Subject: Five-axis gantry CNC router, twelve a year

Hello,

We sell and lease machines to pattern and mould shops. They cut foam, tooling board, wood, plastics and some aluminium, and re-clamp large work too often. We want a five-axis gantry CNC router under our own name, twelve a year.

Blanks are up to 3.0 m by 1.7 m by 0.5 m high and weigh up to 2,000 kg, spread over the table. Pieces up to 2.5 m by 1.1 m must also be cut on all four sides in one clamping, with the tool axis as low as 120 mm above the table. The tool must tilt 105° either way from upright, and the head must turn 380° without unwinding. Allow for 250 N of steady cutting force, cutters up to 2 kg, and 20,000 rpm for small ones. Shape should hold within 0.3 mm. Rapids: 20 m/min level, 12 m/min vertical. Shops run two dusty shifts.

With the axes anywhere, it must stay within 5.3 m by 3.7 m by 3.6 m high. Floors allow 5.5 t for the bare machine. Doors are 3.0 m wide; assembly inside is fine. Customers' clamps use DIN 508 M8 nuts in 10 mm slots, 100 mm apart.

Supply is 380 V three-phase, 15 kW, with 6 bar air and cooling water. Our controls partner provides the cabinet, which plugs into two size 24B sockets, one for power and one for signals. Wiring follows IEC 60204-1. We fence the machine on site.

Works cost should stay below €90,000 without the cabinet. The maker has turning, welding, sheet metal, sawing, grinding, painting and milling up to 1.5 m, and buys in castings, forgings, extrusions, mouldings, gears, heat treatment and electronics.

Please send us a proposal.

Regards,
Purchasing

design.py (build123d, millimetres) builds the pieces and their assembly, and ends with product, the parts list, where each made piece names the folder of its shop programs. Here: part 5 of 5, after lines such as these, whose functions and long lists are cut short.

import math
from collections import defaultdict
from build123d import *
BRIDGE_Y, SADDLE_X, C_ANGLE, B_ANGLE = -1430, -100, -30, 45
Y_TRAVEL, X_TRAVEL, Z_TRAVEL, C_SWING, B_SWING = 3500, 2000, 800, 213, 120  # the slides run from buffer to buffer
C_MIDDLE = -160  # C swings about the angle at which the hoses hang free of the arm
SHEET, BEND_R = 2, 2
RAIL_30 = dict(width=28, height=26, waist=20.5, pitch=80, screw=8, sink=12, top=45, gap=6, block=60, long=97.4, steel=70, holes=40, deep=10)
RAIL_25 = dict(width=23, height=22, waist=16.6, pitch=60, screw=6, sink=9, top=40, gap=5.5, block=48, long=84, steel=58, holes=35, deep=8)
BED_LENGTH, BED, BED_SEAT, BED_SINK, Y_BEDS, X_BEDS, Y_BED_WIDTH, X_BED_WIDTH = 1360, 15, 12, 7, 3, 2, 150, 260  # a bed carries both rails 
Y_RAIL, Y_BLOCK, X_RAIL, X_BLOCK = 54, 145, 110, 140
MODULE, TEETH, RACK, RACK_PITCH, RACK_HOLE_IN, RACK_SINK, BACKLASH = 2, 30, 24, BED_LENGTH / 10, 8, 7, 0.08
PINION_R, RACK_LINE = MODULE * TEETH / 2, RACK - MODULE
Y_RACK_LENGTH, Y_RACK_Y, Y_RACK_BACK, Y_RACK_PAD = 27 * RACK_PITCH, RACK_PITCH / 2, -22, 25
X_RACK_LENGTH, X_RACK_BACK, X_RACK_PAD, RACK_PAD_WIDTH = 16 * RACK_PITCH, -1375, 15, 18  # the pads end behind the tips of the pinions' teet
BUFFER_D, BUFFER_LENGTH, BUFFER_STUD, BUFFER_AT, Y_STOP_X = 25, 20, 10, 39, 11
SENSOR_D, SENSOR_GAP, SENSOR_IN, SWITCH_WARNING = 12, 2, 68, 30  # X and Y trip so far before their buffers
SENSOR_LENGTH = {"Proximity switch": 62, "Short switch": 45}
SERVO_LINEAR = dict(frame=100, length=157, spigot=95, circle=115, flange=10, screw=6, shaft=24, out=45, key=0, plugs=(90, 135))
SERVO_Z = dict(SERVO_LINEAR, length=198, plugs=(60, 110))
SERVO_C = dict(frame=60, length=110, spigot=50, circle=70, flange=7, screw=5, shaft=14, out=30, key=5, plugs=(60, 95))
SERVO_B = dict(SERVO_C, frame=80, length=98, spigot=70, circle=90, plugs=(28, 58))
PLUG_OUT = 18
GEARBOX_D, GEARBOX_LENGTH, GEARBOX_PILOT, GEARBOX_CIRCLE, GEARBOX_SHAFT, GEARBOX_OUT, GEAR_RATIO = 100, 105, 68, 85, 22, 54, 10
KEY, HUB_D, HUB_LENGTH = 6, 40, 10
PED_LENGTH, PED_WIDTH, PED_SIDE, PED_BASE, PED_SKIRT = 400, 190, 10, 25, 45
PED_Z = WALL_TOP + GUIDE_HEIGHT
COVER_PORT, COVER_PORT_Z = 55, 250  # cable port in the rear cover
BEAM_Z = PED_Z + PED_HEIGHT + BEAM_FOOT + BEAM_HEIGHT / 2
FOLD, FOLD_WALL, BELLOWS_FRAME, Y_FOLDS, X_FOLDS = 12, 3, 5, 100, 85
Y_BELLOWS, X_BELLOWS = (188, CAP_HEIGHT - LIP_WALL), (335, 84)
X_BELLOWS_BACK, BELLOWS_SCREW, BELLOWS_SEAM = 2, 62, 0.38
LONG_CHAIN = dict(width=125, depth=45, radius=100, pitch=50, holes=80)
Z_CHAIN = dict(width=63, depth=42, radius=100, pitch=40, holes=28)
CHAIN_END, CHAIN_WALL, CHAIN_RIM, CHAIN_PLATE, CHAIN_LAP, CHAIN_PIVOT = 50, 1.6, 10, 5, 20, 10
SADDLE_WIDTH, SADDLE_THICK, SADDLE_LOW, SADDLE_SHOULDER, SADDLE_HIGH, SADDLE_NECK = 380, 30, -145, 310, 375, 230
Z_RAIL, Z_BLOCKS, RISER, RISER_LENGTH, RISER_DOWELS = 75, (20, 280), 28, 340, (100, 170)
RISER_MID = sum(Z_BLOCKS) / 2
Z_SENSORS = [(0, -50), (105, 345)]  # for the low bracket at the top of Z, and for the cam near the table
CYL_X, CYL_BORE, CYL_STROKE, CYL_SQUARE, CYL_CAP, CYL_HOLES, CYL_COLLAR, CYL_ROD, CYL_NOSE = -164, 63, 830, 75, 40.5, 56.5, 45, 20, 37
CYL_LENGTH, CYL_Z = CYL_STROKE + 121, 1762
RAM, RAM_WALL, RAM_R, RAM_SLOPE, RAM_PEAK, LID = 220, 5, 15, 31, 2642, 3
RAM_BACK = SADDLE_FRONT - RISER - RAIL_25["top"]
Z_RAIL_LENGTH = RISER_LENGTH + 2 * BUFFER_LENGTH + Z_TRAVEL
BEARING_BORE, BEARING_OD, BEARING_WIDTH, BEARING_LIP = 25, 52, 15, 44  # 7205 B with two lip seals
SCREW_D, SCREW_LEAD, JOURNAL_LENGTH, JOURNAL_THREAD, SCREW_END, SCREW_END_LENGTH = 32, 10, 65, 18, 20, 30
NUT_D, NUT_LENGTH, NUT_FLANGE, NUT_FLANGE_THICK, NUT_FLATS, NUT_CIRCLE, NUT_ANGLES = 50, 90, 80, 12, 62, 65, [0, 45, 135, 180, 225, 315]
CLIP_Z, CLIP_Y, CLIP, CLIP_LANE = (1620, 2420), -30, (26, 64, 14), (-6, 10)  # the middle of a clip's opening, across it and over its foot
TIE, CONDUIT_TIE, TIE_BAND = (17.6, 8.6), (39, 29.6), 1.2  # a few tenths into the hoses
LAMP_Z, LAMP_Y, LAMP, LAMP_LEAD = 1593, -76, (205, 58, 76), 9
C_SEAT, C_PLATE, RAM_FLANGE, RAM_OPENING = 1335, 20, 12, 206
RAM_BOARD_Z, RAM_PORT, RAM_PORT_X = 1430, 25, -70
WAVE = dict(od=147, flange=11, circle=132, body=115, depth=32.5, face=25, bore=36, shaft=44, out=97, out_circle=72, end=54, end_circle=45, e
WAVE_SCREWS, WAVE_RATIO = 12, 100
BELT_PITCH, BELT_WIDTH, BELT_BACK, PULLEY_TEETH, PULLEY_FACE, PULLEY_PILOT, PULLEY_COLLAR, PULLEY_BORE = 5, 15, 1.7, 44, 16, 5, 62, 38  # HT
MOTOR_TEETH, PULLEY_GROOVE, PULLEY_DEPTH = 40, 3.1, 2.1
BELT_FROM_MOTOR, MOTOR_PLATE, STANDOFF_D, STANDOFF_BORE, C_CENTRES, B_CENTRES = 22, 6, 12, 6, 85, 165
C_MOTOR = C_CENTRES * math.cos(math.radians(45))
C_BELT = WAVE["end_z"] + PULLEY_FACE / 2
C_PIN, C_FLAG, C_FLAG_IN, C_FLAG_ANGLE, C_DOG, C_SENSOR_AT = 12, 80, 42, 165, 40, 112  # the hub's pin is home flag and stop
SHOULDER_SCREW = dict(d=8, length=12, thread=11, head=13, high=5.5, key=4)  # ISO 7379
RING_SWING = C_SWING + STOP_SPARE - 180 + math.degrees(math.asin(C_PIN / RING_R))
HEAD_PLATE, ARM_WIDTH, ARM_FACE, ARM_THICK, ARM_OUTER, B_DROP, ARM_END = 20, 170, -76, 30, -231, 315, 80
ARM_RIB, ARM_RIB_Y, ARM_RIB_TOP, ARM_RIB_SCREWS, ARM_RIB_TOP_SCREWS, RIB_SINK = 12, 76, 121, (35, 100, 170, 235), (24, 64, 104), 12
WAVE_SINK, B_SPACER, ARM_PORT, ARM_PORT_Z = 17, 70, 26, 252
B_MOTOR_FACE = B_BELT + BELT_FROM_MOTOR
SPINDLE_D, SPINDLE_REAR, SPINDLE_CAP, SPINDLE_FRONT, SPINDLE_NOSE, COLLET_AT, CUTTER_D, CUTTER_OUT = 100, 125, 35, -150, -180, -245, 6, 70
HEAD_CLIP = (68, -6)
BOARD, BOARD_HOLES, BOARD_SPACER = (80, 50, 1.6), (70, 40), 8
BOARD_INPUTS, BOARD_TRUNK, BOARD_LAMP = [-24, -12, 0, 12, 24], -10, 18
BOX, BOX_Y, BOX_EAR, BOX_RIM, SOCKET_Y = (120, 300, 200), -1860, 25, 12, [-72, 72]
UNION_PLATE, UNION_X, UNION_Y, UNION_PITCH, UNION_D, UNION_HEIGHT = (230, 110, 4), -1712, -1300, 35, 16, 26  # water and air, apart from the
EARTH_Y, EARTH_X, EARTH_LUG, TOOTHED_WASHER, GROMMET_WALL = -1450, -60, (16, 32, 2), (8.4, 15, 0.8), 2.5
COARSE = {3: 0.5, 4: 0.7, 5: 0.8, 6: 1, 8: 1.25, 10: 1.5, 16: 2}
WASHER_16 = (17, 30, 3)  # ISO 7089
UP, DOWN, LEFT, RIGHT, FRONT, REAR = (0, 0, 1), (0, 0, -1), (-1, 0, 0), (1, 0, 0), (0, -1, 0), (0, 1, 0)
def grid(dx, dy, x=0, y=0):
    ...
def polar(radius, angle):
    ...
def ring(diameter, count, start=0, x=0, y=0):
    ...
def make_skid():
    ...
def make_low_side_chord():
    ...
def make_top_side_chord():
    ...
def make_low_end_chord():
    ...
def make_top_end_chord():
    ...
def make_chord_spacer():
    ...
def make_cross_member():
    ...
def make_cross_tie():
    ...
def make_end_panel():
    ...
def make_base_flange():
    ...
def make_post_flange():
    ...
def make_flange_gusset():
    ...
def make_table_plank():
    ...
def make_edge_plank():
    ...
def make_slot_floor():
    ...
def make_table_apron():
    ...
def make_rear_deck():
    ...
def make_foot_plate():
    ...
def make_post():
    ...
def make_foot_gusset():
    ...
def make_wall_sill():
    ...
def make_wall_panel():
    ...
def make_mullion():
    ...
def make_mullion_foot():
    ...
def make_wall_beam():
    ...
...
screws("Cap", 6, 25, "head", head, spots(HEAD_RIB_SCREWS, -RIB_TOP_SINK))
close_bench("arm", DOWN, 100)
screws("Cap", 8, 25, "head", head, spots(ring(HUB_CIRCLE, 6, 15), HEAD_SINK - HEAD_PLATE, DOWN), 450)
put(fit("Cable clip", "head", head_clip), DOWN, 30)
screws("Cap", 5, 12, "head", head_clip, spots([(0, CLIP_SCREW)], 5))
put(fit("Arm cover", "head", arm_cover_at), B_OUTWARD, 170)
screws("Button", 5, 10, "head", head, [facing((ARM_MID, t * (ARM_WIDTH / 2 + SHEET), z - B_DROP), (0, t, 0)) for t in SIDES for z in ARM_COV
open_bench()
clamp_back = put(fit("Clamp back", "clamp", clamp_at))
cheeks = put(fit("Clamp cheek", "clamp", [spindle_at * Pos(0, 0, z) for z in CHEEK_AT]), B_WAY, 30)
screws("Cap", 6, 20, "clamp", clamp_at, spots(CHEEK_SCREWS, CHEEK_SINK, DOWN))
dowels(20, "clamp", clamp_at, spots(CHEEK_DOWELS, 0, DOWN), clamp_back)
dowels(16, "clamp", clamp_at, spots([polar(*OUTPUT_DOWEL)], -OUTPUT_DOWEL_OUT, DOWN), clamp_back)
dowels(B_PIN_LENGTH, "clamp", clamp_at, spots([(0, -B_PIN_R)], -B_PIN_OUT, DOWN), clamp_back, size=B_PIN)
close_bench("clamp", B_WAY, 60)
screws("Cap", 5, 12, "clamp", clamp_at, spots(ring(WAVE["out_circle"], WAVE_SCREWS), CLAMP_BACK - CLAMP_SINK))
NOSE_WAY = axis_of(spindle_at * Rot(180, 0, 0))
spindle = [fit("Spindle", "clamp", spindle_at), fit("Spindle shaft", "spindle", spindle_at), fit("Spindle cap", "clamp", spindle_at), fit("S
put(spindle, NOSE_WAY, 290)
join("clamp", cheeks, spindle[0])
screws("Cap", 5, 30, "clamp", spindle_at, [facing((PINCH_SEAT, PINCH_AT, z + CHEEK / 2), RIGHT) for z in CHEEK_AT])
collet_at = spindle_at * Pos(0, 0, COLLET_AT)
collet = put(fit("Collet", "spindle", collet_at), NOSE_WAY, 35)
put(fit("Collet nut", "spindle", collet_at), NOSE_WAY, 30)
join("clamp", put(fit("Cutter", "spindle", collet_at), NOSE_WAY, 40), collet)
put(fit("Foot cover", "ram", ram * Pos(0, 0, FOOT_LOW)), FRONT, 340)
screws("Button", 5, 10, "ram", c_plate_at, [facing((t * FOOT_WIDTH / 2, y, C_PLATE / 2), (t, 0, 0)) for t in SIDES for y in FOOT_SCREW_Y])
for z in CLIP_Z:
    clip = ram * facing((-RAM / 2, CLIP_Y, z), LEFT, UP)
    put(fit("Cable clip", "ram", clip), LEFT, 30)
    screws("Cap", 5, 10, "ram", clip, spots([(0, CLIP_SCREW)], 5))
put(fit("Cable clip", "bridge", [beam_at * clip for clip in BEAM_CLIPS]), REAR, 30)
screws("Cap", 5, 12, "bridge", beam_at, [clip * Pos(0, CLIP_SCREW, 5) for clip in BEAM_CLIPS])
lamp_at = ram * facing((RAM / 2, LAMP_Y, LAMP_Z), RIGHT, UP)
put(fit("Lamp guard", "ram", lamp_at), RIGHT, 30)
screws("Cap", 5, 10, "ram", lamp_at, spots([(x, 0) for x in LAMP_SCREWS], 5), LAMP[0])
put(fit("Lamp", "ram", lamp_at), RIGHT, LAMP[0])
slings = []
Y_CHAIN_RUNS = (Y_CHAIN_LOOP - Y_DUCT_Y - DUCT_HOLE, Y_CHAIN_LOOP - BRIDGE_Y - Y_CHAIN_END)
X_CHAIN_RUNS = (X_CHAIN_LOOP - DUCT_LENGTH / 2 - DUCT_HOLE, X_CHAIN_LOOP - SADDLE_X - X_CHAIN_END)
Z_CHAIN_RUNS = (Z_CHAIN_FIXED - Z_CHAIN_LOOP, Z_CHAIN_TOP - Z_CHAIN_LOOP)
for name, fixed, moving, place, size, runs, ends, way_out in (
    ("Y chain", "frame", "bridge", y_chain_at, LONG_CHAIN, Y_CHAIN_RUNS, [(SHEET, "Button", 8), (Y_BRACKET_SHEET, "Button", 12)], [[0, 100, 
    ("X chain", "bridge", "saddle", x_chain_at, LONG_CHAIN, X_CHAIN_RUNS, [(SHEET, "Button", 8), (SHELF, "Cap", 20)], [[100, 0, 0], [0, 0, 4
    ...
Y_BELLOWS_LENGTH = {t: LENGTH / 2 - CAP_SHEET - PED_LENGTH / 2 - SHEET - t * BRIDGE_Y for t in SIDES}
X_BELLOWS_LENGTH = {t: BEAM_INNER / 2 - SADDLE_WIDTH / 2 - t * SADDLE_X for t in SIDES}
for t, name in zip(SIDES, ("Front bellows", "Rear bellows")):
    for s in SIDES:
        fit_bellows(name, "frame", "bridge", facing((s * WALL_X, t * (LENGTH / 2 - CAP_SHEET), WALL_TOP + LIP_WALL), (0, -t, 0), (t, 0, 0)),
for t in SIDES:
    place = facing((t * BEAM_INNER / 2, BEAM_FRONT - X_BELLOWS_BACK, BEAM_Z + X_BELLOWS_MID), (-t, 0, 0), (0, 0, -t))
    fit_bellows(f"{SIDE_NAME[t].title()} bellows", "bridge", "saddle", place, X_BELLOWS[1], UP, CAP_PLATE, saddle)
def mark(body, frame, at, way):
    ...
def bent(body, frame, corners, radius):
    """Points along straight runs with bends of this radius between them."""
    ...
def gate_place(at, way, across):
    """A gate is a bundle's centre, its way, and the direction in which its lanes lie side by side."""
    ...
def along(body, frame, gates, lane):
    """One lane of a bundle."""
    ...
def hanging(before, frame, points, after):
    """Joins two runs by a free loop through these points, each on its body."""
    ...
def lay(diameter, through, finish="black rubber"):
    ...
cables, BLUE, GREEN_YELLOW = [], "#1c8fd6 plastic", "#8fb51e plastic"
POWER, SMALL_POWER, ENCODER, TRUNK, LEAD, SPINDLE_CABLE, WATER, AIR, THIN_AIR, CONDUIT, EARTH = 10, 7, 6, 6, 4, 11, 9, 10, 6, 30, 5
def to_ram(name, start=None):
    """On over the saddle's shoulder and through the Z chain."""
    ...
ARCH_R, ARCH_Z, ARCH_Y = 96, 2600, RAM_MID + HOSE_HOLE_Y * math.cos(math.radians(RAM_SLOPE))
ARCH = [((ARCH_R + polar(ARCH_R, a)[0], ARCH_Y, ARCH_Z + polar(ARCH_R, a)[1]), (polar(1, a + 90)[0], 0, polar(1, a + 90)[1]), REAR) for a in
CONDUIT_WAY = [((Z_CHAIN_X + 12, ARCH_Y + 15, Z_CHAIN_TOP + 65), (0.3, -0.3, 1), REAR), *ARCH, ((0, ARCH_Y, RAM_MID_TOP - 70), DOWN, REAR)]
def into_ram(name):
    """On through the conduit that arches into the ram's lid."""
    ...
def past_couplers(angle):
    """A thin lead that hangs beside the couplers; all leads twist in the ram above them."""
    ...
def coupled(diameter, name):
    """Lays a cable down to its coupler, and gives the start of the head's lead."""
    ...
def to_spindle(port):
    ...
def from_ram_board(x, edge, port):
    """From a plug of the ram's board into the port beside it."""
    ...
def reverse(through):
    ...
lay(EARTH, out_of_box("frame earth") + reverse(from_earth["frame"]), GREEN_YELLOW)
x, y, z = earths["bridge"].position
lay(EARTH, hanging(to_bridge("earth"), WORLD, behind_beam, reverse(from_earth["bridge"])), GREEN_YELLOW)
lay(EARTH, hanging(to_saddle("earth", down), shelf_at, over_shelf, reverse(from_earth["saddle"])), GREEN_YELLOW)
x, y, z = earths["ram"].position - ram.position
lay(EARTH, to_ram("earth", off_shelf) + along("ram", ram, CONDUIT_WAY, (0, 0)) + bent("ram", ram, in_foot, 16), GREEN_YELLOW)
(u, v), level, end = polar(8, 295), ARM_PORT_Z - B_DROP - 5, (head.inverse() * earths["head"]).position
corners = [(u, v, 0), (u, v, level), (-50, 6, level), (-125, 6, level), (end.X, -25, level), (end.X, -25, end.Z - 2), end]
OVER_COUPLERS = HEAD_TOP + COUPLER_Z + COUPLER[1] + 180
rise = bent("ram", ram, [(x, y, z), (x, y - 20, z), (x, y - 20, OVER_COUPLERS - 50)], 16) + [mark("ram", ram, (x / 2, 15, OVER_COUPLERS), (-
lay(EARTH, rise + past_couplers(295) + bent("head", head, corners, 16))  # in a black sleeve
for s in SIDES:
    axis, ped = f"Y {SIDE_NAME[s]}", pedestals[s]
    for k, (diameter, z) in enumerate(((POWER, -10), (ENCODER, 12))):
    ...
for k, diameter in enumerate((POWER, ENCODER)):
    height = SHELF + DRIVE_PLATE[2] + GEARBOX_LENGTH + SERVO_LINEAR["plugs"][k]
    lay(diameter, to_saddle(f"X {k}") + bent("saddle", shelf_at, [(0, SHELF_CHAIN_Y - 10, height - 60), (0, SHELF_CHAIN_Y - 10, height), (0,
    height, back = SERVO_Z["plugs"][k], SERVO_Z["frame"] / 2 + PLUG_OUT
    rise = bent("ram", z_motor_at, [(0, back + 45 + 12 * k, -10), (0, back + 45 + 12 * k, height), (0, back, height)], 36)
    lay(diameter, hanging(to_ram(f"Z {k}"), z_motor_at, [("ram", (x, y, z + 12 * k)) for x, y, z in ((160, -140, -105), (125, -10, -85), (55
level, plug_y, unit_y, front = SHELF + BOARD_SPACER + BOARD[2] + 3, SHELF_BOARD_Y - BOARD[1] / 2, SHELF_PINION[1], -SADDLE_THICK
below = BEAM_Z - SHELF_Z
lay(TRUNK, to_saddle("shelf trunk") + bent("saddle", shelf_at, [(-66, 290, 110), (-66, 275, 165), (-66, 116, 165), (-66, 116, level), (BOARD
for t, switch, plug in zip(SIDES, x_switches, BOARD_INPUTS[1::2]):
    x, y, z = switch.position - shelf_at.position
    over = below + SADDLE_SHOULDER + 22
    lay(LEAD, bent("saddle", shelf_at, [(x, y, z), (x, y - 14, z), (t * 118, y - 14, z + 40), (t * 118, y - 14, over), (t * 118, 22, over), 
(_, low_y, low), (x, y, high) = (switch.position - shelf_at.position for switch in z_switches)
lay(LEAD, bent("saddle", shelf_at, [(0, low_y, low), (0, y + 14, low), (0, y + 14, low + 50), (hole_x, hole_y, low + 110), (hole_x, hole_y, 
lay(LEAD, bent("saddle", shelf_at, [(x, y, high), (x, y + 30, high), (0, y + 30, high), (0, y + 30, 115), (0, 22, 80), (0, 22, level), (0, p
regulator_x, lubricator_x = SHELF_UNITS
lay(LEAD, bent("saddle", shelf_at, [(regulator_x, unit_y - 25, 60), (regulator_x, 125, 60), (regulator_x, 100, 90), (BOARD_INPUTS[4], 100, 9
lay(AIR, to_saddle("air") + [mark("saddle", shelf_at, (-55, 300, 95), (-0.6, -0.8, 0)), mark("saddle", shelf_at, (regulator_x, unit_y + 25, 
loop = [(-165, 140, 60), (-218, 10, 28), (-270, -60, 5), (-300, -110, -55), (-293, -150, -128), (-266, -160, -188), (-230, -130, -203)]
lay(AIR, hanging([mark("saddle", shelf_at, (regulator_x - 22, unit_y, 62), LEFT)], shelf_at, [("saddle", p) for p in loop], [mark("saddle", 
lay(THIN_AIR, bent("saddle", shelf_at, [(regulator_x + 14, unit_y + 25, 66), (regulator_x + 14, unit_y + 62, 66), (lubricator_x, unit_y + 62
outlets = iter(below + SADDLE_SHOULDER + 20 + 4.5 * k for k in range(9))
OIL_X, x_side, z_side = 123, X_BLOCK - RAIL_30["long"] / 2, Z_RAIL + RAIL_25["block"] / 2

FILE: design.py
for t in SIDES:
    for lane_y, end in [(front - RISER - 15 - 5 * k, [(z_side, below + y)]) for k, y in enumerate(Z_BLOCKS)] + [(front - RISER - 8, [(50, below + 180), (50, below + 215), (NUT_D / 2, below + 215)])] * (t > 0) + [
        (14, [(OIL_X, below + X_RAIL + RAIL_30["block"] / 2)]), (8, [(x_side - 16, below + 165), (x_side - 16, below - X_RAIL), (x_side, below - X_RAIL)]),
    ]:
        z = next(outlets)
        run = [(lubricator_x, unit_y - 21, z), (lubricator_x, 80, z), (t * OIL_X, 80, z), (t * OIL_X, lane_y, z), *[(t * OIL_X, lane_y, end[0][1])] * (end[0][0] != OIL_X)]
        lay(LEAD, bent("saddle", shelf_at, run + [(t * x, lane_y, height) for x, height in end], 13), "clear")

lay(CONDUIT, along("ram", ram, CONDUIT_WAY, (0, 0)))
for k, diameter in enumerate((SMALL_POWER, ENCODER)):
    height = C_SEAT + C_BELT + BELT_FROM_MOTOR + SERVO_C["plugs"][k]
    tip = C_MOTOR - SERVO_C["frame"] / 2 - PLUG_OUT
    lay(diameter, into_ram(f"C {k}") + bent("ram", ram, [(tip - 45 + 14 * k, -C_MOTOR, height + 200), (tip - 45 + 14 * k, -C_MOTOR, height), (tip, -C_MOTOR, height)], 28))
    plug_x, level = B_MOTOR_FACE + SERVO_B["plugs"][k], ARM_PORT_Z - B_DROP + 5 - 8 * k
    x, y = polar(8, COUPLER_ANGLES[f"B {k}"])
    corners = [(x, y, 0), (x, y, level), (plug_x, y, level), (plug_x, y, B_CENTRES - B_DROP + SERVO_B["frame"] / 2 + PLUG_OUT)]
    lay(diameter, coupled(diameter, f"B {k}") + bent("head", head, corners, 24))
lay(TRUNK, into_ram("ram trunk") + [mark("ram", ram, (RAM_PORT_X, -55, RAM_BOARD_Z + 80), DOWN)] + reverse(from_ram_board(BOARD_TRUNK, 1, (-4, 3))))
tail = c_switch.position - ram.position
lay(LEAD, from_ram_board(BOARD_INPUTS[0], -1, (5, -3)) + bent("ram", ram, [(RAM_PORT_X, -60, RAM_BOARD_Z), (tail.X, tail.Y, RAM_BOARD_Z), tail], 20))
lay(LEAD, from_ram_board(BOARD_LAMP, 1, (5, 4)) + [mark("ram", ram, (RAM_PORT_X + 20, -30, LAMP_Z - 60), (0.3, 0, 1)), mark("ram", lamp_at, (0, 0, -40), UP), mark("ram", lamp_at, (0, 0, 0), UP)])
x, y = polar(8, 70)
tail, level, wall = (head.inverse() * b_switch).position, ARM_PORT_Z - B_DROP + 6, ARM_RIB_Y - ARM_RIB
corners = [(x, y, 0), (x, y, level), (-85, -6, level), (-120, -6, level), (-120, wall, level), (-120, wall, 60 - B_DROP), (tail.X - 22, wall, -B_DROP), (tail.X - 22, tail.Y, tail.Z), tail]
rise = [mark("ram", ram, (RAM_PORT_X + 10, -30, RAM_BOARD_Z + 90), UP), mark("ram", ram, (RAM_PORT_X / 2, -10, OVER_COUPLERS), (1, 0.5, 0))]
lay(LEAD, from_ram_board(BOARD_INPUTS[1], -1, (-1, -6)) + rise + past_couplers(70) + bent("head", head, corners, 13))

x, y = polar(4, COUPLER_ANGLES["spindle"])
under = bent("head", head, [(x, y, 0), (x, y, -HEAD_PLATE - 10), (HEAD_CLIP[0] + 10, HEAD_CLIP[1] - 6, -HEAD_PLATE - 10)], 30)
loop = [("head", (114, -60, 1190)), ("head", (188, -50, 1145)), ("head", (233, 0, 1099)), ("clamp", (235, 65, 1070)), ("clamp", (197, 125, 1078)), ("clamp", (150, 145, 1098)), ("clamp", (108, 126, 1098))]
lay(SPINDLE_CABLE, hanging(coupled(SPINDLE_CABLE, "spindle") + under, ram, loop, to_spindle(None)))

# Cooling water is tied to the conduit, and runs down the ram's left side. Its loop of about 1080 reaches round the arm at both ends of C with B at 120 degrees;
# it and its ties hang free, and are listed with the nearest link
clip_y = CLIP_Y + CLIP_LANE[0]
gates = [
    ((-55, ARCH_Y - 12, ARCH_Z + 15), (-0.75, -0.2, -0.7), REAR),
    ((-RAM / 2 - 22, clip_y, RAM_MID_TOP - 65), DOWN, REAR), *[((-RAM / 2 - 10, clip_y, z), DOWN, REAR) for z in (CLIP_Z[1] + 15, CLIP_Z[0] - 15)],
]
loop = [("ram", p) for p in ((-152, -60, 1545), (-191, -145, 1462), (-204, -240, 1372), (-182, -305, 1276))]
loop += [("head", p) for p in ((-139, -320, 1221), (-83, -270, 1195), (0, -165, 1200), (62, -45, 1174))]
line, across = [Vector(gates[-1][0]), *[Vector(p) for _, p in loop], Vector(110, 60, 1110)], Vector(1, 0, 0.6)
ways = [((b - a).normalized() + (c - b).normalized()).normalized() for a, b, c in zip(line, line[1:], line[2:])]
stations = [(body, ram * gate_place(at, way, across)) for (body, at), way in zip(loop, ways)]
for k, t in enumerate(SIDES):
    pair = [mark(body, place, (t * WATER / 2, 0, 0), UP) for body, place in stations]
    arch = along("ram", ram, CONDUIT_WAY[:-2], (t * WATER / 2, -19))
    lay(WATER, hanging(to_ram(f"water {k}") + arch + along("ram", ram, gates, (6 * t, 0)) + pair, spindle_at * Pos(*SPINDLE_PORTS[k], SPINDLE_REAR), [("clamp", (0, -18, 70))], to_spindle(k)))
for body, place in stations[1:4:2]:
    put(fit("Cable tie", body, place), in_place="tied")
for gate in ARCH[:3:2]:
    put(fit("Conduit tie", "ram", ram * gate_place(*gate) * Pos(0, -WATER / 2) * Rot(0, 0, 90)), in_place="tied")

YELLOW, RED, BLACK = "#f8d61c paint", "#d3201e paint", "#17181a paint"
STEEL, SHEET_STEEL, ALLOY = "mild steel S235", "steel DC01", "aluminium 6061-T6"
MADE = [
    (STEEL, YELLOW, "Low side chord, Top side chord, Low end chord, Top end chord, Chord spacer, Cross member, Cross tie, Base flange, Flange gusset, Foot plate, Post, Post flange, Foot gusset, Wall sill, Mullion, Mullion foot, Wall beam, Wall end plate, Bellows lip, Bellows cap, Union plate, X rack pad, Hook bar, Tray bar, Beam, Beam rib, Beam foot, Beam end plate, Bellows tray"),
    (STEEL, YELLOW, "Cylinder post, Cylinder foot, Cylinder top, Ram plate, Ram tube, Ram lid, Ram flange, Low bracket, Top bracket, Z motor plate, Z chain bracket, C plate"),
    (SHEET_STEEL, YELLOW, "Table apron, Chain duct, Foot cover, Arm cover"),
    (SHEET_STEEL, RED, "End panel, Front cover, Rear cover"),
    (SHEET_STEEL, "#a01a20 paint", "Wall panel"),
    (STEEL, RED, "Pedestal base, Pedestal side, Pedestal web, Y chain bracket, Rear deck"),
    ("aluminium 6063-T6", "#77767a anodised aluminium", "Table plank, Edge plank"),
    (STEEL, "oiled steel", "Slot floor, Y guide bed, X guide bed, Y rack pad"),
    (STEEL, "blackened steel", "End stop, Striker, Y drive plate, X drive plate, Z cam, Tram spacer, Stop ring"),
    (STEEL, "#85766e paint", "Skid"),
    (STEEL, "#6d7176 paint", "Saddle, Motor shelf, Shelf rib, Pinion guard"),
    (SHEET_STEEL, "#6d7176 paint", "Board hood"),
    (STEEL, "blackened steel", "Riser, Nut block, Bearing cap, Bearing sleeve, C hub, Head plate, C motor plate, B motor plate, C standoff, B standoff"),
    (ALLOY, BLACK, "Arm plate, Arm knee"),
    (ALLOY, "anodised aluminium", "Input pulley, Pulley spacer, Cable tube, Arm rib, Bearing steady"),
    (ALLOY, YELLOW, "Clamp back, Clamp cheek"),
    ("FR4", "green", "Sensor board"),
]


def thread(size, start, end, male=False, pitch=None):
    return {"male": male, "d": size, "pitch": pitch or COARSE[size], "from": list(start), "to": list(end)}


def tapped(size, points, top, bottom):
    return [thread(size, (x, y, top), (x, y, bottom)) for x, y in points]


def bought(name, material, finish, grams, threads=None):
    return {"bought": name, "material": material, "finish": finish, "grams": round(grams, 1), **({"threads": threads} if threads else {})}


def guide(axis, size, length, grams_per_mm, block_grams):
    name = f"profile rail {30 if size is RAIL_30 else 25} with two preloaded carriages, {length:.0f} long"
    holes = tapped(size["screw"], grid(size["holes"], size["holes"]), size["top"], size["top"] - size["deep"])
    return {f"{axis} rail": bought(name, "bearing steel", "ground steel", grams_per_mm * length), f"{axis} block": bought(name, "bearing steel", "ground steel", block_grams, holes)}


def rack_set(axis, length):
    name = f"rack and pinion set, module {MODULE}, hardened, rack {RACK} x {RACK} x {length}, pinion {TEETH} teeth"
    z = RACK + HUB_LENGTH / 2
    return {f"{axis} rack": bought(name, "steel C45", "grey steel", 4.1 * length), f"{axis} pinion": bought(name, "alloy steel", "bright steel", 520, [thread(6, (HUB_D / 2, 0, z), (GEARBOX_SHAFT / 2, 0, z))])}


def servo(piece, name, grams):
    return {piece: bought(name, "aluminium", "#1d2228 paint", 0.75 * grams), f"{piece} rotor": bought(name, "alloy steel", "bright steel", 0.25 * grams)}


def bellows_entry(size, length):
    holes = tapped(4, [(t * BELLOWS_SCREW, size[1] - BELLOWS_BAND / 2) for t in SIDES], 0, BELLOWS_FRAME)
    return bought(f"folded way bellows {size[0]} x {size[1]}, coated fabric, with end frames, {length}", "fabric", "#17181b fabric", 2500, holes)


def chain_set(axis, size, runs, grams_per_mm):
    length = round(sum(runs) + math.pi * size["radius"] - CHAIN_END)
    name = f"cable drag chain {size['width']} x {size['depth']}, R{size['radius']}, {length} long, end brackets with M5 brass inserts and strain-relief combs"
    holes = tapped(5, [(0, t * size["holes"] / 2) for t in SIDES], 0, -CHAIN_PLATE)
    chain = {**bought(name, "PA6-GF30", "#3c4046 plastic", grams_per_mm * length), "flexible": True}  # it bends at its pivots
    return {f"{axis} chain": chain, f"{axis} chain end": bought(name, "PA6-GF30", "#3c4046 plastic", 70, holes)}


GEARBOX = f"planetary gearbox {GEARBOX_D}, {GEAR_RATIO} to 1, 150 N m, with clamping input hub"
REDUCER = "strain wave reducer, hollow unit 32, 100 to 1, 137 N m, bore 36"
BALL_SCREW = f"ball screw and nut {SCREW_D} x {SCREW_LEAD}, thread {SCREW_LENGTH:.0f} long, 47.1 kN"
CYLINDER = f"ISO air cylinder {CYL_BORE} x {CYL_STROKE}, magnetic piston, 1682 N pull at 6 bar"
FIXED_BEARING = "sealed angular contact ball bearing 7205 B-2RS, 25 x 52 x 15, greased for life, for pairing"
STEADY_BEARING = "sealed ball bearing 6811-2RS, 55 x 72 x 9"
CONNECTOR_BOX = f"sheet steel terminal box {BOX[1]} x {BOX[2]} x {BOX[0]}, IP 66, with gasketed lid, fixing lugs and three cut-outs of size 24B"
SPINDLE = "water-cooled motor spindle 100 mm, 3 kW, 380 V, 24000 rpm, ER20, with thermistor"

BOUGHT = {
    **guide("Y", RAIL_30, Y_BEDS * BED_LENGTH, 4.47, 880),
    **guide("X", RAIL_30, X_BEDS * BED_LENGTH, 4.47, 880),
    **guide("Z", RAIL_25, Z_RAIL_LENGTH, 3.21, 510),
    **rack_set("Y", Y_RACK_LENGTH),
    **rack_set("X", X_RACK_LENGTH),
    **servo("Rack servo", "AC servo motor 1.5 kW, 400 V, 4.9 N m, 3000 rpm, frame 100, absolute encoder, thermal protector", 4600),
    **servo("Z servo", "AC servo motor 1.5 kW, 400 V, 4.9 N m, 3000 rpm, frame 100, absolute encoder, thermal protector, 24 V holding brake 8 N m", 6000),
    **servo("C servo", "AC servo motor 400 W, 230 V, 1.27 N m, 3000 rpm, frame 60, absolute encoder, thermal protector", 1300),
    **servo("B servo", "flat AC servo motor 400 W, 230 V, 1.27 N m, 3000 rpm, frame 80, absolute encoder, thermal protector, 24 V holding brake", 2000),
    "Gearbox housing": bought(GEARBOX, "alloy steel", "grey steel", 3300, tapped(6, ring(GEARBOX_CIRCLE, 4, 45), 0, 14) + tapped(6, ring(SERVO_LINEAR["circle"], 4, 45), GEARBOX_LENGTH, GEARBOX_LENGTH - 12)),
    "Gearbox input": bought(GEARBOX, "alloy steel", "bright steel", 700, [thread(5, *pinch_thread(GEARBOX_PINCH))]),
    "Gearbox output": bought(GEARBOX, "alloy steel", "bright steel", 1050),
    "Reducer housing": bought(REDUCER, "alloy steel", "grey steel", 3060),
    "Reducer output": bought(REDUCER, "bearing steel", "bright steel", 900, tapped(5, ring(WAVE["out_circle"], WAVE_SCREWS), WAVE["face"], WAVE["face"] - 7.5)),
    "Reducer input": bought(REDUCER, "alloy steel", "bright steel", 400, tapped(4, ring(WAVE["end_circle"], 6), -WAVE["end_z"], 4.5 - WAVE["end_z"])),
    "Motor pulley": bought(f"timing pulley HTD 5M, {MOTOR_TEETH} teeth, 15 mm belt, bore 14 with keyway", "aluminium", "anodised aluminium", 160, [thread(4, (PULLEY_HUB / 2, 0, -PULLEY_SET_SCREW - 0.5), (7, 0, -PULLEY_SET_SCREW - 0.5))]),
    "C belt": bought(f"timing belt HTD 5M, 15 wide, {2 * C_CENTRES + (PULLEY_TEETH + MOTOR_TEETH) * BELT_PITCH // 2} long", "rubber CR", "black rubber", 22),
    "B belt": bought(f"timing belt HTD 5M, 15 wide, {2 * B_CENTRES + (PULLEY_TEETH + MOTOR_TEETH) * BELT_PITCH // 2} long", "rubber CR", "black rubber", 31),
    "Ball screw": bought(BALL_SCREW, "bearing steel", "bright steel", 7300, [thread(BEARING_BORE, (0, 0, JOURNAL_LENGTH), (0, 0, JOURNAL_LENGTH - JOURNAL_THREAD), True, 1.5)]),
    "Ball nut": bought(BALL_SCREW, "bearing steel", "grey steel", 935),
    "Fixed bearing inner ring": bought(FIXED_BEARING, "bearing steel", "ground steel", 45),
    "Fixed bearing outer ring": bought(FIXED_BEARING, "bearing steel", "ground steel", 85),
    "Support bearing inner ring": {"bought": "BEARING 6005"},
    "Support bearing outer ring": {"bought": "BEARING 6005"},
    "Steady bearing inner ring": bought(STEADY_BEARING, "bearing steel", "ground steel", 37),
    "Steady bearing outer ring": bought(STEADY_BEARING, "bearing steel", "ground steel", 46),
    "Countersunk screw M5x20": bought("countersunk screw ISO 14581 M5 x 20, 8.8", "alloy steel", "zinc steel", 3, [thread(5, (0, 0, -3), (0, 0, -20), True)]),
    "Shoulder screw": bought("shoulder screw ISO 7379, 8 x 12, M6", "alloy steel", "blackened steel", 12, [thread(6, (0, 0, 0), (0, 0, -SHOULDER_SCREW["thread"]), True)]),
    **{f"Dowel {C_PIN}x{length}": bought(f"hardened dowel pin ISO 8734 {C_PIN} x {length}", "bearing steel", "ground steel", 0.89 * length) for length in (C_FLAG, C_DOG)},
    **{f"{name} bedding": bought("pourable epoxy resin grout for machine beds", "epoxy resin", "#55585c plastic", grams) for name, grams in (("Table", 900), ("Y", 2900), ("X", 3400))},
    "Circlip": bought("external circlip DIN 471 25 x 1.2", "spring steel", "blackened steel", 2),
    "Screw lock nut": bought("precision lock nut M25 x 1.5, with locking pin", "alloy steel", "blackened steel", 55, [thread(BEARING_BORE, (0, 0, 0), (0, 0, 12), False, 1.5)]),
    "Coupling": bought("disc coupling 55 x 66, clamping hubs 20 and 24, 25 N m", "aluminium", "anodised aluminium", 330, [thread(5, *pinch_thread(z)) for z in COUPLING_PINCH]),
    "Cylinder barrel": bought(CYLINDER, "aluminium", "anodised aluminium", 4600, [
        *tapped(8, grid(CYL_HOLES, CYL_HOLES), 0, 16),
        *tapped(8, grid(CYL_HOLES, CYL_HOLES), CYL_LENGTH, CYL_LENGTH - 16),
        *[thread(16.66, (-CYL_SQUARE / 2, 0, z), (10 - CYL_SQUARE / 2, 0, z), False, 1.337) for z in (CYL_CAP / 2, CYL_LENGTH - CYL_CAP / 2)],  # G3/8
    ]),
    "Cylinder rod": bought(CYLINDER, "chromed steel C45", "chrome", 2500, [thread(16, (0, 0, 0), (0, 0, -32), True, 1.5)]),
    "Rod nut": {"bought": "ISO4032 M16x1.5"},
    "Union nut": {"bought": "ISO4032 M16x1.5"},
    "Socket nut": {"bought": "ISO4032 M4"},
    "Washer": {"bought": "ISO7089 M16", "finish": YELLOW},
    "Toothed washer": bought("toothed lock washer DIN 6797 A for M8", "spring steel", "zinc steel", 0.6),
    "Silencer": bought("flat sintered air silencer G3/8", "brass", "nickel", 14, [thread(16.66, (0, 0, 0), (0, 0, -8), True, 1.337)]),
    "Earth lug": bought("crimp ring terminal for earth wires, 2 x 6 mm2, M8", "copper", "tin", 6),
    "Pedestal grommet": bought(f"rubber cable grommet for a {COVER_PORT} hole in {SHEET} mm sheet", "rubber EPDM", "black rubber", 6),
    "Ram grommet": bought(f"rubber cable grommet for a {RAM_PORT} hole in a {RAM_WALL} mm wall", "rubber EPDM", "black rubber", 3),
    "Air elbow": bought("nickel-plated swivel elbow, G3/8 to 10 mm air tube", "brass", "nickel", 35, [thread(16.66, (0, 0, 0), (0, 0, -8), True, 1.337)]),
    "Air regulator": bought("relieving precision air regulator G3/8 with check valve and pressure switch, 10 bar", "aluminium", "#2a2d31 paint", 450),
    "Lubricator": bought("air-driven central lubricator, 0.2 litre, with timer and nine metering valves", "aluminium", "#d9d4c0 plastic", 600),
    "Buffer": bought(f"polyurethane rubber buffer {BUFFER_D} x {BUFFER_LENGTH}, 90 Shore A, with M6 stud", "TPU", "black rubber", 22, [thread(6, (0, 0, 0), (0, 0, -BUFFER_STUD), True)]),
    **{name: bought(f"inductive proximity switch M12 x 1, {length} long, 24 V PNP, 4 mm range", "brass", "nickel", length / 2, [thread(SENSOR_D, (0, 0, 0), (0, 0, length), True, 1)]) for name, length in SENSOR_LENGTH.items()},
    "Switch nut": bought("lock nut M12 x 1, 17 across flats", "brass", "nickel", 6, [thread(SENSOR_D, (0, 0, 0), (0, 0, SENSOR_D / 2), False, 1)]),
    "Board spacer": bought("hexagon standoff M3 x 8, male and female", "brass", "nickel", 2, [thread(3, (0, 0, 0), (0, 0, -5), True), thread(3, (0, 0, BOARD_SPACER), (0, 0, BOARD_SPACER - 6))]),
    "Socket": bought("heavy-duty bulkhead socket size 24B, six modules for power or signals, 500 V 16 A", "aluminium", "#8d9296 paint", 330),
    "Connector box": bought(CONNECTOR_BOX, "mild steel", "#c9cbc8 paint", 3300, [thread(5, point(BOX_LID_AT, (*at, 0)), point(BOX_LID_AT, (*at, -10))) for at in BOX_LID_SCREWS]),
    "Box lid": bought(CONNECTOR_BOX, "mild steel", "#c9cbc8 paint", 940),
    "Cable entry": bought("split cable entry frame size 24B with strain-relief grommets, IP 54", "PA6", "black plastic", 110),
    "Bulkhead union": bought("bulkhead hose union M16 x 1.5 for air or water", "brass", "nickel", 60, [thread(UNION_D, (0, 0, 0), (0, 0, -UNION_HEIGHT), True, 1.5)]),
    "Lead coupler": bought("in-line cable plug and socket M17, shielded, 630 V 14 A", "brass", "nickel", 70),
    "Spindle": bought(SPINDLE, "stainless steel", "polished steel", 8200),
    "Spindle cap": bought(SPINDLE, "aluminium", BLACK, 700),
    "Spindle plug": bought(SPINDLE, "aluminium", "#8f9c88 paint", 90),
    "Spindle shaft": bought(SPINDLE, "alloy steel", "bright steel", 2900, [thread(25, (0, 0, COLLET_AT + 6), (0, 0, COLLET_AT + 24), True, 1.5)]),
    "Collet nut": bought("ER20 collet nut M25 x 1.5", "alloy steel", "blackened steel", 110, [thread(25, (0, 0, 5), (0, 0, 24), False, 1.5)]),
    "Collet": bought("ER20 spring collet clamp for a 6 mm shank", "spring steel", "ground steel", 42),
    "Cutter": bought("HSS router cutter 6 x 100, two flutes", "tool steel", "bright steel", 20),
    "Cable clip": bought("cable clip for three cables, M5", "PA6", "white plastic", 12),
    "Cable tie": {**bought("cable tie 4.8 x 160", "PA6", "black plastic", 1), "flexible": True},
    "Conduit tie": {**bought("cable tie 4.8 x 200", "PA6", "black plastic", 1.3), "flexible": True},
    "Lamp guard": bought("wire guard with foot for a machine lamp", "mild steel", BLACK, 300, [thread(10, (0, 0, 0), (0, 0, 5), False, 1)]),
    "Lamp": bought("LED machine lamp 24 V 10 W, M10 x 1 nipple", "aluminium", "chrome", 250, [thread(10, (0, 0, 0.5), (0, 0, 5), True, 1)]),
    "Front bellows": bellows_entry(Y_BELLOWS, "260 to 3800 long"),
    "Rear bellows": bellows_entry(Y_BELLOWS, "260 to 3800 long"),
    "Left bellows": bellows_entry(X_BELLOWS, "with a hooked top, 170 to 2360 long"),
    "Right bellows": bellows_entry(X_BELLOWS, "with a hooked top, 170 to 2360 long"),
    **chain_set("Y", LONG_CHAIN, Y_CHAIN_RUNS, 1),
    **chain_set("X", LONG_CHAIN, X_CHAIN_RUNS, 1),
    **chain_set("Z", Z_CHAIN, Z_CHAIN_RUNS, 0.6),
}
SWITCH_HOLES = {
    "Pedestal base": (PED_SENSORS, PED_BASE),
    "Saddle": (X_SENSORS + Z_SENSORS, SADDLE_THICK),
    "C plate": ([C_SENSOR], C_PLATE),
    "Arm plate": ([B_SENSOR], -ARM_THICK),
}
STANDARD = {"Cap": "ISO4762", "Button": "ISO7380", "Set": "ISO4026", "Dowel": "ISO2338"}

# The lowest part of Z is for work with the spindle level. The lower switch stops Z before an upright cutter meets the table;
# the controller goes on past it, at up to 12 m/min, only while B's encoder shows the spindle within 15 degrees of level.
joints = [
    {"name": "Y", "type": "slide", "on": "frame", "moves": "bridge", "at": [0, BRIDGE_Y, PED_Z], "axis": REAR, "range": Y_RANGE},
    {"name": "X", "type": "slide", "on": "bridge", "moves": "saddle", "at": point(saddle_at), "axis": RIGHT, "range": X_RANGE},
    {"name": "Z", "type": "slide", "on": "saddle", "moves": "ram", "at": [SADDLE_X, RAM_BACK, BEAM_Z + RISER_MID], "axis": UP, "range": Z_RANGE, "after": {"B": B_ANGLE - 90}},
    {"name": "C", "type": "hinge", "on": "ram", "moves": "head", "at": point(head), "axis": UP, "range": [C_MIDDLE - C_SWING - C_ANGLE, C_MIDDLE + C_SWING - C_ANGLE]},
    {"name": "B", "type": "hinge", "on": "head", "moves": "clamp", "at": point(spindle_at), "axis": B_WAY, "range": [B_ANGLE - B_SWING, B_ANGLE + B_SWING]},
    {"name": "spindle", "type": "hinge", "on": "clamp", "moves": "spindle", "at": point(spindle_at), "axis": NOSE_WAY},
    {"name": "Z screw", "type": "hinge", "on": "ram", "moves": "Z screw", "at": point(top_at), "axis": UP},
    {"name": "stop ring", "type": "hinge", "on": "ram", "moves": "stop ring", "at": point(ring_at), "axis": UP, "range": [-RING_SWING, RING_SWING]},
]
couples = [{"follows": "Z screw", "drive": "Z", "ratio": 360 / SCREW_LEAD, "between": [ball_screw, ball_nut], "unit": True}]

# Z holds 2.0 kN of ram and head, of which the cylinder takes 1.68 at 6 bar; its brake gives 8 N m against 3.2 without air.
# Ratings: motor torque through the gearing, with 97% for a planetary stage, 90% for the screw and 70% for a strain wave reducer and its belt.
LINEAR_TORQUE, ROTARY_TORQUE, OVERLOAD = 4.9, 1.27, 3
RACK_FORCE = round(LINEAR_TORQUE * GEAR_RATIO * 0.97 / PINION_R * 1000)
SCREW_FORCE = round(LINEAR_TORQUE * 2 * math.pi * 0.9 / SCREW_LEAD * 1000)
HEAD_RATIO = WAVE_RATIO * PULLEY_TEETH / MOTOR_TEETH
HEAD_TORQUE, HEAD_SPEED = round(ROTARY_TORQUE * HEAD_RATIO * 0.7), int(3000 * 6 / HEAD_RATIO)
HEAD_PEAK = 137  # the drives of C and B are limited to the reducers' rating
drives = [
    {"joint": "Z", "by": z_motor, "rated": SCREW_FORCE, "peak": OVERLOAD * SCREW_FORCE, "speed": 250, "brake": True},
    {"joint": "spindle", "by": spindle[:2], "rated": 1.2, "peak": 1.8, "speed": 24000 * 6},
]
for axis, d in rack_drives.items():
    joints += [{"name": f"{axis} {part}", "type": "hinge", "on": d["on"], "moves": f"{axis} {part}", "at": d["at"], "axis": UP} for part in ("pinion", "rotor")]
    couples += [
        {"follows": f"{axis} pinion", "drive": d["joint"], "ratio": d["sense"] * math.degrees(1 / PINION_R), "between": [d["pinion"], d["rack"]], "unit": True},
        {"follows": f"{axis} rotor", "drive": f"{axis} pinion", "ratio": GEAR_RATIO, "between": [d["sun"], d["carrier"]], "unit": True},
    ]
    drives.append({"joint": d["joint"], "by": [d["case"], d["rotor"]], "rated": RACK_FORCE, "peak": OVERLOAD * RACK_FORCE, "speed": 417})
for axis, d in rotary_drives.items():
    way = UP if axis == "C" else B_WAY
    joints += [
        {"name": f"{axis} input", "type": "hinge", "on": d["on"], "moves": f"{axis} input", "at": d["at"], "axis": way},
        {"name": f"{axis} rotor", "type": "hinge", "on": d["on"], "moves": f"{axis} rotor", "at": point(d["motor"]), "axis": way},
    ]
    couples += [
        {"follows": f"{axis} input", "drive": axis, "ratio": -WAVE_RATIO, "between": [d["shaft"], d["output"]], "unit": True},
        {"follows": f"{axis} rotor", "drive": f"{axis} input", "between": [d["driver"], d["pulley"]], "belt": d["belt"]},
    ]
    drives.append({"joint": axis, "by": [d["case"], d["rotor"]], "rated": HEAD_TORQUE, "peak": HEAD_PEAK, "speed": HEAD_SPEED, "brake": axis == "B"})
for k in range(2):
    stops += [{"joint": "Y", "at": Y_RANGE[k], "between": [ped_bases[s], y_buffers[s][k]]} for s in SIDES]
    stops += [{"joint": "X", "at": X_RANGE[k], "between": [saddle, x_buffers[k]]}]
stops += [{"joint": "Z", "at": Z_RANGE[0], "between": [top_bracket, z_buffers[1][0]]}, {"joint": "Z", "at": Z_RANGE[1], "between": [low_bracket, z_buffers[-1][0]]}]
stops += [{"joint": "stop ring", "at": t * RING_SWING, "between": [stop_ring, ring_screws[0]]} for t in SIDES]


def made(name, material, finish):
    entry = {"folder": name.lower().replace(" ", "_"), "material": material, "finish": finish}
    if name in SWITCH_HOLES:
        points, face = SWITCH_HOLES[name]
        entry["threads"] = [thread(SENSOR_D, (x, y, 0), (x, y, face), False, 1) for x, y in points]
    return entry


def fastener(name):
    kind, *_, size = name.split()
    return {"bought": f"{STANDARD[kind]} {size}", **({} if kind == "Dowel" else {"finish": YELLOW if size.startswith("M16") else "zinc steel"})}

def copies(name, piece):
    return [place * piece for place in placed[name]]


if __name__ == "__main__":
    assembly = Compound(children=[
        *copies("Low side chord", make_low_side_chord()),  # Low side chord
        *copies("Low end chord", make_low_end_chord()),  # Low end chord
        *copies("Cross tie", make_cross_tie()),  # Cross tie
        *copies("Chord spacer", make_chord_spacer()),  # Chord spacer
        *copies("End panel", make_end_panel()),  # End panel
        *copies("Top side chord", make_top_side_chord()),  # Top side chord
        *copies("Top end chord", make_top_end_chord()),  # Top end chord
        *copies("Cross member", make_cross_member()),  # Cross member
        *copies("Base flange", make_base_flange()),  # Base flange
        *copies("Flange gusset", make_flange_gusset()),  # Flange gusset
        *copies("Rear deck", make_rear_deck()),  # Rear deck
        *copies("Table bedding", make_table_bedding()),  # Table bedding
        *copies("Table plank", make_table_plank()),  # Table plank
        *copies("Edge plank", make_edge_plank()),  # Edge plank
        *copies("Slot floor", make_slot_floor()),  # Slot floor
        *copies("Table apron", make_table_apron()),  # Table apron
        *copies("Foot plate", make_foot_plate()),  # Foot plate
        *copies("Post", make_post()),  # Post
        *copies("Skid", make_skid()),  # Skid
        *copies("Post flange", make_post_flange()),  # Post flange
        *copies("Foot gusset", make_foot_gusset()),  # Foot gusset
        *copies("Wall sill", make_wall_sill()),  # Wall sill
        *copies("Wall panel", make_wall_panel()),  # Wall panel
        *copies("Mullion foot", make_mullion_foot()),  # Mullion foot
        *copies("Mullion", make_mullion()),  # Mullion
        *copies("Wall beam", make_wall_beam()),  # Wall beam
        *copies("Wall end plate", make_wall_end_plate()),  # Wall end plate
        *copies("Y rack pad", make_y_rack_pad()),  # Y rack pad
        *copies("End stop", make_end_stop()),  # End stop
        *copies("Y guide bed", make_y_guide_bed()),  # Y guide bed
        *copies("Y bedding", guide_bedding(Y_BED_WIDTH, Y_RAIL, Y_BEDS)),  # Y bedding
        *copies("Bellows lip", make_bellows_lip()),  # Bellows lip
        *copies("Bellows cap", make_bellows_cap()),  # Bellows cap
        *copies("Chain duct", make_chain_duct()),  # Chain duct
        *copies("Washer", washer(*WASHER_16)),  # Washer
        *copies("Y rail", profile_rail(RAIL_30, Y_BEDS * BED_LENGTH)),  # Y rail
        *copies("Y rack", gear_rack(Y_RACK_LENGTH)),  # Y rack
        *copies("Buffer", make_buffer()),  # Buffer
        *copies("Y block", guide_block(RAIL_30)),  # Y block
        *copies("Connector box", make_connector_box()),  # Connector box
        *copies("Box lid", make_box_lid()),  # Box lid
        *copies("Cable entry", make_cable_entry()),  # Cable entry
        *copies("Union plate", make_union_plate()),  # Union plate
        *copies("Bulkhead union", make_bulkhead_union()),  # Bulkhead union
        *copies("Union nut", hex_nut(16, 24, 14.8)),  # Union nut
        *copies("Socket", make_socket()),  # Socket
        *copies("Socket nut", hex_nut(4, 7, 3.2)),  # Socket nut
        *copies("Earth lug", make_earth_lug()),  # Earth lug
        *copies("Toothed washer", washer(*TOOTHED_WASHER, 10)),  # Toothed washer
        *copies("Pedestal base", make_pedestal_base()),  # Pedestal base
        *copies("Striker", make_striker()),  # Striker
        *copies("Y drive plate", make_y_drive_plate()),  # Y drive plate
        *copies("Gearbox housing", make_gearbox_housing()),  # Gearbox housing
        *copies("Gearbox input", make_gearbox_input()),  # Gearbox input
        *copies("Gearbox output", make_gearbox_output()),  # Gearbox output
        *copies("Y pinion", make_pinion()),  # Y pinion
        *copies("Rack servo", servo_case(SERVO_LINEAR)),  # Rack servo
        *copies("Rack servo rotor", servo_rotor(SERVO_LINEAR)),  # Rack servo rotor
        *copies("Proximity switch", proximity_switch("Proximity switch")),  # Proximity switch
        *copies("Short switch", proximity_switch("Short switch")),  # Short switch
        *copies("Switch nut", hex_nut(SENSOR_D, 17, 6)),  # Switch nut
        *copies("Board spacer", make_board_spacer()),  # Board spacer
        *copies("Sensor board", make_sensor_board()),  # Sensor board
        *copies("Pedestal side", make_pedestal_side()),  # Pedestal side
        *copies("Pedestal web", make_pedestal_web()),  # Pedestal web
        *copies("Y chain bracket", make_y_chain_bracket()),  # Y chain bracket
        *copies("Beam", make_beam()),  # Beam
        *copies("Beam rib", make_beam_rib()),  # Beam rib
        *copies("Beam foot", make_beam_foot()),  # Beam foot
        *copies("X rack pad", make_x_rack_pad()),  # X rack pad
        *copies("Hook bar", make_hook_bar()),  # Hook bar
        *copies("Tray bar", make_tray_bar()),  # Tray bar
        *copies("X guide bed", make_x_guide_bed()),  # X guide bed
        *copies("X bedding", guide_bedding(X_BED_WIDTH, X_RAIL, X_BEDS)),  # X bedding
        *copies("Beam end plate", make_beam_end_plate()),  # Beam end plate
        *copies("Bellows tray", make_bellows_tray()),  # Bellows tray
        *copies("X rail", profile_rail(RAIL_30, X_BEDS * BED_LENGTH)),  # X rail
        *copies("X rack", gear_rack(X_RACK_LENGTH)),  # X rack
        *copies("X block", guide_block(RAIL_30)),  # X block
        *copies("Front cover", make_front_cover()),  # Front cover
        *copies("Rear cover", make_rear_cover()),  # Rear cover
        *copies("Pedestal grommet", grommet(COVER_PORT, SHEET)),  # Pedestal grommet
        *copies("Ram plate", make_ram_plate()),  # Ram plate
        *copies("Ram tube", make_ram_tube()),  # Ram tube
        *copies("Ram flange", make_ram_flange()),  # Ram flange
        *copies("Ram lid", make_ram_lid()),  # Ram lid
        *copies("Z chain bracket", make_z_chain_bracket()),  # Z chain bracket
        *copies("Z rail", profile_rail(RAIL_25, Z_RAIL_LENGTH)),  # Z rail
        *copies("Z block", guide_block(RAIL_25)),  # Z block
        *copies("Ball screw", make_ball_screw()),  # Ball screw
        *copies("Ball nut", make_ball_nut()),  # Ball nut
        *copies("Nut block", make_nut_block()),  # Nut block
        *copies("Top bracket", make_top_bracket()),  # Top bracket
        *copies("Z cam", make_z_cam()),  # Z cam
        *copies("Fixed bearing inner ring", make_bearing_inner()),  # Fixed bearing inner ring
        *copies("Fixed bearing outer ring", make_bearing_outer()),  # Fixed bearing outer ring
        *copies("Bearing cap", make_bearing_cap()),  # Bearing cap
        *copies("Bearing sleeve", make_bearing_sleeve()),  # Bearing sleeve
        *copies("Screw lock nut", make_screw_locknut()),  # Screw lock nut
        *copies("Support bearing inner ring", make_support_bearing_inner()),  # Support bearing inner ring
        *copies("Support bearing outer ring", make_support_bearing_outer()),  # Support bearing outer ring
        *copies("Circlip", make_circlip()),  # Circlip
        *copies("Low bracket", make_low_bracket()),  # Low bracket
        *copies("Coupling", make_coupling()),  # Coupling
        *copies("Z motor plate", make_z_motor_plate()),  # Z motor plate
        *copies("Z servo", servo_case(SERVO_Z)),  # Z servo
        *copies("Z servo rotor", servo_rotor(SERVO_Z)),  # Z servo rotor
        *copies("Riser", make_riser()),  # Riser
        *copies("Saddle", make_saddle()),  # Saddle
        *copies("Motor shelf", make_motor_shelf()),  # Motor shelf
        *copies("Shelf rib", make_shelf_rib()),  # Shelf rib
        *copies("Pinion guard", make_pinion_guard()),  # Pinion guard
        *copies("X drive plate", make_x_drive_plate()),  # X drive plate
        *copies("X pinion", make_pinion()),  # X pinion
        *copies("Board hood", make_board_hood()),  # Board hood
        *copies("Air regulator", make_air_regulator()),  # Air regulator
        *copies("Lubricator", make_lubricator()),  # Lubricator
        *copies("Cylinder post", make_cylinder_post()),  # Cylinder post
        *copies("Cylinder foot", make_cylinder_foot()),  # Cylinder foot
        *copies("Cylinder barrel", make_cylinder_barrel()),  # Cylinder barrel
        *copies("Cylinder rod", make_cylinder_rod()),  # Cylinder rod
        *copies("Cylinder top", make_cylinder_top()),  # Cylinder top
        *copies("Air elbow", make_air_elbow()),  # Air elbow
        *copies("Silencer", make_silencer()),  # Silencer
        *copies("Rod nut", hex_nut(16, 24, 14.8)),  # Rod nut
        *copies("C plate", make_c_plate()),  # C plate
        *copies("Tram spacer", make_tram_spacer()),  # Tram spacer
        *copies("Stop ring", make_stop_ring()),  # Stop ring
        *copies("Shoulder screw", make_shoulder_screw()),  # Shoulder screw
        *copies("Lead coupler", make_lead_coupler()),  # Lead coupler
        *copies("Reducer housing", make_wave_housing()),  # Reducer housing
        *copies("Reducer output", make_wave_output()),  # Reducer output
        *copies("Reducer input", make_wave_input()),  # Reducer input
        *copies("C standoff", make_c_standoff()),  # C standoff
        *copies("Input pulley", make_input_pulley()),  # Input pulley
        *copies("C motor plate", make_c_motor_plate()),  # C motor plate
        *copies("C servo", servo_case(SERVO_C)),  # C servo
        *copies("C servo rotor", servo_rotor(SERVO_C)),  # C servo rotor
        *copies("Motor pulley", make_motor_pulley()),  # Motor pulley
        *copies("C belt", timing_belt(C_CENTRES)),  # C belt
        *copies("C hub", make_c_hub()),  # C hub
        *copies("Cable tube", make_cable_tube()),  # Cable tube
        *copies("Ram grommet", grommet(RAM_PORT, RAM_WALL)),  # Ram grommet
        *copies("Arm plate", make_arm_plate()),  # Arm plate
        *copies("Arm knee", make_arm_knee()),  # Arm knee
        *copies("Arm rib", make_arm_rib()),  # Arm rib
        *copies("Bearing steady", make_bearing_steady()),  # Bearing steady
        *copies("Steady bearing inner ring", steady_bearing_ring(False)),  # Steady bearing inner ring
        *copies("Steady bearing outer ring", steady_bearing_ring(True)),  # Steady bearing outer ring
        *copies("B standoff", make_b_standoff()),  # B standoff
        *copies("Pulley spacer", make_pulley_spacer()),  # Pulley spacer
        *copies("B motor plate", make_b_motor_plate()),  # B motor plate
        *copies("B servo", servo_case(SERVO_B)),  # B servo
        *copies("B servo rotor", servo_rotor(SERVO_B)),  # B servo rotor
        *copies("B belt", timing_belt(B_CENTRES)),  # B belt
        *copies("Head plate", make_head_plate()),  # Head plate
        *copies("Cable clip", make_cable_clip()),  # Cable clip
        *copies("Arm cover", make_arm_cover()),  # Arm cover
        *copies("Clamp back", make_clamp_back()),  # Clamp back
        *copies("Clamp cheek", make_clamp_cheek()),  # Clamp cheek
        *copies("Spindle", make_spindle_body()),  # Spindle
        *copies("Spindle shaft", make_spindle_shaft()),  # Spindle shaft
        *copies("Spindle cap", make_spindle_cap()),  # Spindle cap
        *copies("Spindle plug", make_spindle_plug()),  # Spindle plug
        *copies("Collet", make_collet()),  # Collet
        *copies("Collet nut", make_collet_nut()),  # Collet nut
        *copies("Cutter", make_cutter()),  # Cutter
        *copies("Foot cover", make_foot_cover()),  # Foot cover
        *copies("Lamp guard", make_lamp_guard()),  # Lamp guard
        *copies("Lamp", make_lamp()),  # Lamp
        *copies("Y chain", cable_chain(LONG_CHAIN, *Y_CHAIN_RUNS)),  # Y chain
        *copies("Y chain end", chain_end(LONG_CHAIN)),  # Y chain end
        *copies("X chain", cable_chain(LONG_CHAIN, *X_CHAIN_RUNS)),  # X chain
        *copies("X chain end", chain_end(LONG_CHAIN)),  # X chain end
        *copies("Z chain", cable_chain(Z_CHAIN, *Z_CHAIN_RUNS)),  # Z chain
        *copies("Z chain end", chain_end(Z_CHAIN)),  # Z chain end
        *copies("Front bellows", bellows(Y_BELLOWS, Y_BELLOWS_LENGTH[-1], Y_FOLDS)),  # Front bellows
        *copies("Rear bellows", bellows(Y_BELLOWS, Y_BELLOWS_LENGTH[1], Y_FOLDS)),  # Rear bellows
        *copies("Left bellows", bellows(X_BELLOWS, X_BELLOWS_LENGTH[-1], X_FOLDS, 1)),  # Left bellows
        *copies("Right bellows", bellows(X_BELLOWS, X_BELLOWS_LENGTH[1], X_FOLDS, -1)),  # Right bellows
        *copies("Cable tie", cable_tie(*TIE)),  # Cable tie
        *copies("Conduit tie", cable_tie(*CONDUIT_TIE)),  # Conduit tie
        *copies("Button screw M4x8", button_screw(4, 8)),  # Button screw M4x8
        *copies("Button screw M5x8", button_screw(5, 8)),  # Button screw M5x8
        *copies("Button screw M5x10", button_screw(5, 10)),  # Button screw M5x10
        *copies("Button screw M5x12", button_screw(5, 12)),  # Button screw M5x12
        *copies("Button screw M6x10", button_screw(6, 10)),  # Button screw M6x10
        *copies("Button screw M6x12", button_screw(6, 12)),  # Button screw M6x12
        *copies("Countersunk screw M5x20", sunk_screw(5, 20)),  # Countersunk screw M5x20
        *copies("Cap screw M3x6", cap_screw(3, 6)),  # Cap screw M3x6
        *copies("Cap screw M4x12", cap_screw(4, 12)),  # Cap screw M4x12
        *copies("Cap screw M4x20", cap_screw(4, 20)),  # Cap screw M4x20
        *copies("Cap screw M4x90", cap_screw(4, 90)),  # Cap screw M4x90
        *copies("Cap screw M5x10", cap_screw(5, 10)),  # Cap screw M5x10
        *copies("Cap screw M5x12", cap_screw(5, 12)),  # Cap screw M5x12
        *copies("Cap screw M5x16", cap_screw(5, 16)),  # Cap screw M5x16
        *copies("Cap screw M5x20", cap_screw(5, 20)),  # Cap screw M5x20
        *copies("Cap screw M5x25", cap_screw(5, 25)),  # Cap screw M5x25
        *copies("Cap screw M5x30", cap_screw(5, 30)),  # Cap screw M5x30
        *copies("Cap screw M5x35", cap_screw(5, 35)),  # Cap screw M5x35

        *copies("Cap screw M5x60", cap_screw(5, 60)),  # Cap screw M5x60
        *copies("Cap screw M5x100", cap_screw(5, 100)),  # Cap screw M5x100
        *copies("Cap screw M6x16", cap_screw(6, 16)),  # Cap screw M6x16
        *copies("Cap screw M6x20", cap_screw(6, 20)),  # Cap screw M6x20
        *copies("Cap screw M6x25", cap_screw(6, 25)),  # Cap screw M6x25
        *copies("Cap screw M6x30", cap_screw(6, 30)),  # Cap screw M6x30
        *copies("Cap screw M6x55", cap_screw(6, 55)),  # Cap screw M6x55
        *copies("Cap screw M6x65", cap_screw(6, 65)),  # Cap screw M6x65
        *copies("Cap screw M8x12", cap_screw(8, 12)),  # Cap screw M8x12
        *copies("Cap screw M8x20", cap_screw(8, 20)),  # Cap screw M8x20
        *copies("Cap screw M8x25", cap_screw(8, 25)),  # Cap screw M8x25
        *copies("Cap screw M8x30", cap_screw(8, 30)),  # Cap screw M8x30
        *copies("Cap screw M8x40", cap_screw(8, 40)),  # Cap screw M8x40
        *copies("Cap screw M8x60", cap_screw(8, 60)),  # Cap screw M8x60
        *copies("Cap screw M10x30", cap_screw(10, 30)),  # Cap screw M10x30
        *copies("Cap screw M10x35", cap_screw(10, 35)),  # Cap screw M10x35
        *copies("Cap screw M16x35", cap_screw(16, 35)),  # Cap screw M16x35
        *copies("Cap screw M16x45", cap_screw(16, 45)),  # Cap screw M16x45
        *copies("Dowel 6x16", dowel(16)),  # Dowel 6x16
        *copies("Dowel 6x20", dowel(20)),  # Dowel 6x20
        *copies("Dowel 6x35", dowel(35)),  # Dowel 6x35
        *copies("Dowel 10x18", dowel(18, 10)),  # Dowel 10x18
        *copies("Dowel 10x30", dowel(30, 10)),  # Dowel 10x30
        *copies("Dowel 12x40", dowel(40, 12)),  # Dowel 12x40
        *copies("Dowel 12x80", dowel(80, 12)),  # Dowel 12x80
        *copies("Set screw M4x8", set_screw(4, 8)),  # Set screw M4x8
        *copies("Set screw M6x8", set_screw(6, 8)),  # Set screw M6x8
        *copies("Set screw M8x16", set_screw(8, 16)),  # Set screw M8x16
    ])

    product = {
        "name": "five-axis gantry CNC router",
        "yearly": 12,
        "pieces": {
            **{name: made(name, material, finish) for material, finish, names in MADE for name in names.split(", ")},
            **BOUGHT,
            **{name: fastener(name) for name in placed if name not in BOUGHT and name.split()[0] in STANDARD},
        },
        "bodies": dict(bodies),
        "joins": joins,
        "joints": joints,
        "stops": stops,
        "couples": couples,
        "followers": [{"joint": "stop ring", "between": [dog, c_pin], "pushed": True}],
        "drives": drives,
        "slings": slings,
        "cables": cables,
        "tools": [{"on": "Collet nut-1", "at": point(collet_at, (0, 0, -CUTTER_OUT)), "payload_kg": 2}],
        "carries": [{"on": planks[4:-4], "newtons": 20000}],
        "spec": {"grams": 4900000, "volts": 380, "watts": 15000},
        "order": benches[0],
        "show": [
            {"move": {"Z": 250, "B": B_ANGLE, "spindle": 1440}, "seconds": 1},
            {"move": {"Y": 1400, "X": -550, "Z": -150, "B": B_ANGLE + 65, "C": -90 - C_ANGLE, "spindle": 3600}, "seconds": 1.6},
            {"move": {"X": -20, "Z": 150, "B": B_ANGLE, "spindle": 5040}, "seconds": 1},
            {"move": {"X": 510, "Z": -150, "B": B_ANGLE - 65, "spindle": 6480}, "seconds": 1},
            {"move": {"Y": 0, "X": 0, "Z": 0, "B": 0, "C": 0, "spindle": 8640}, "seconds": 1.7},
        ],
    }
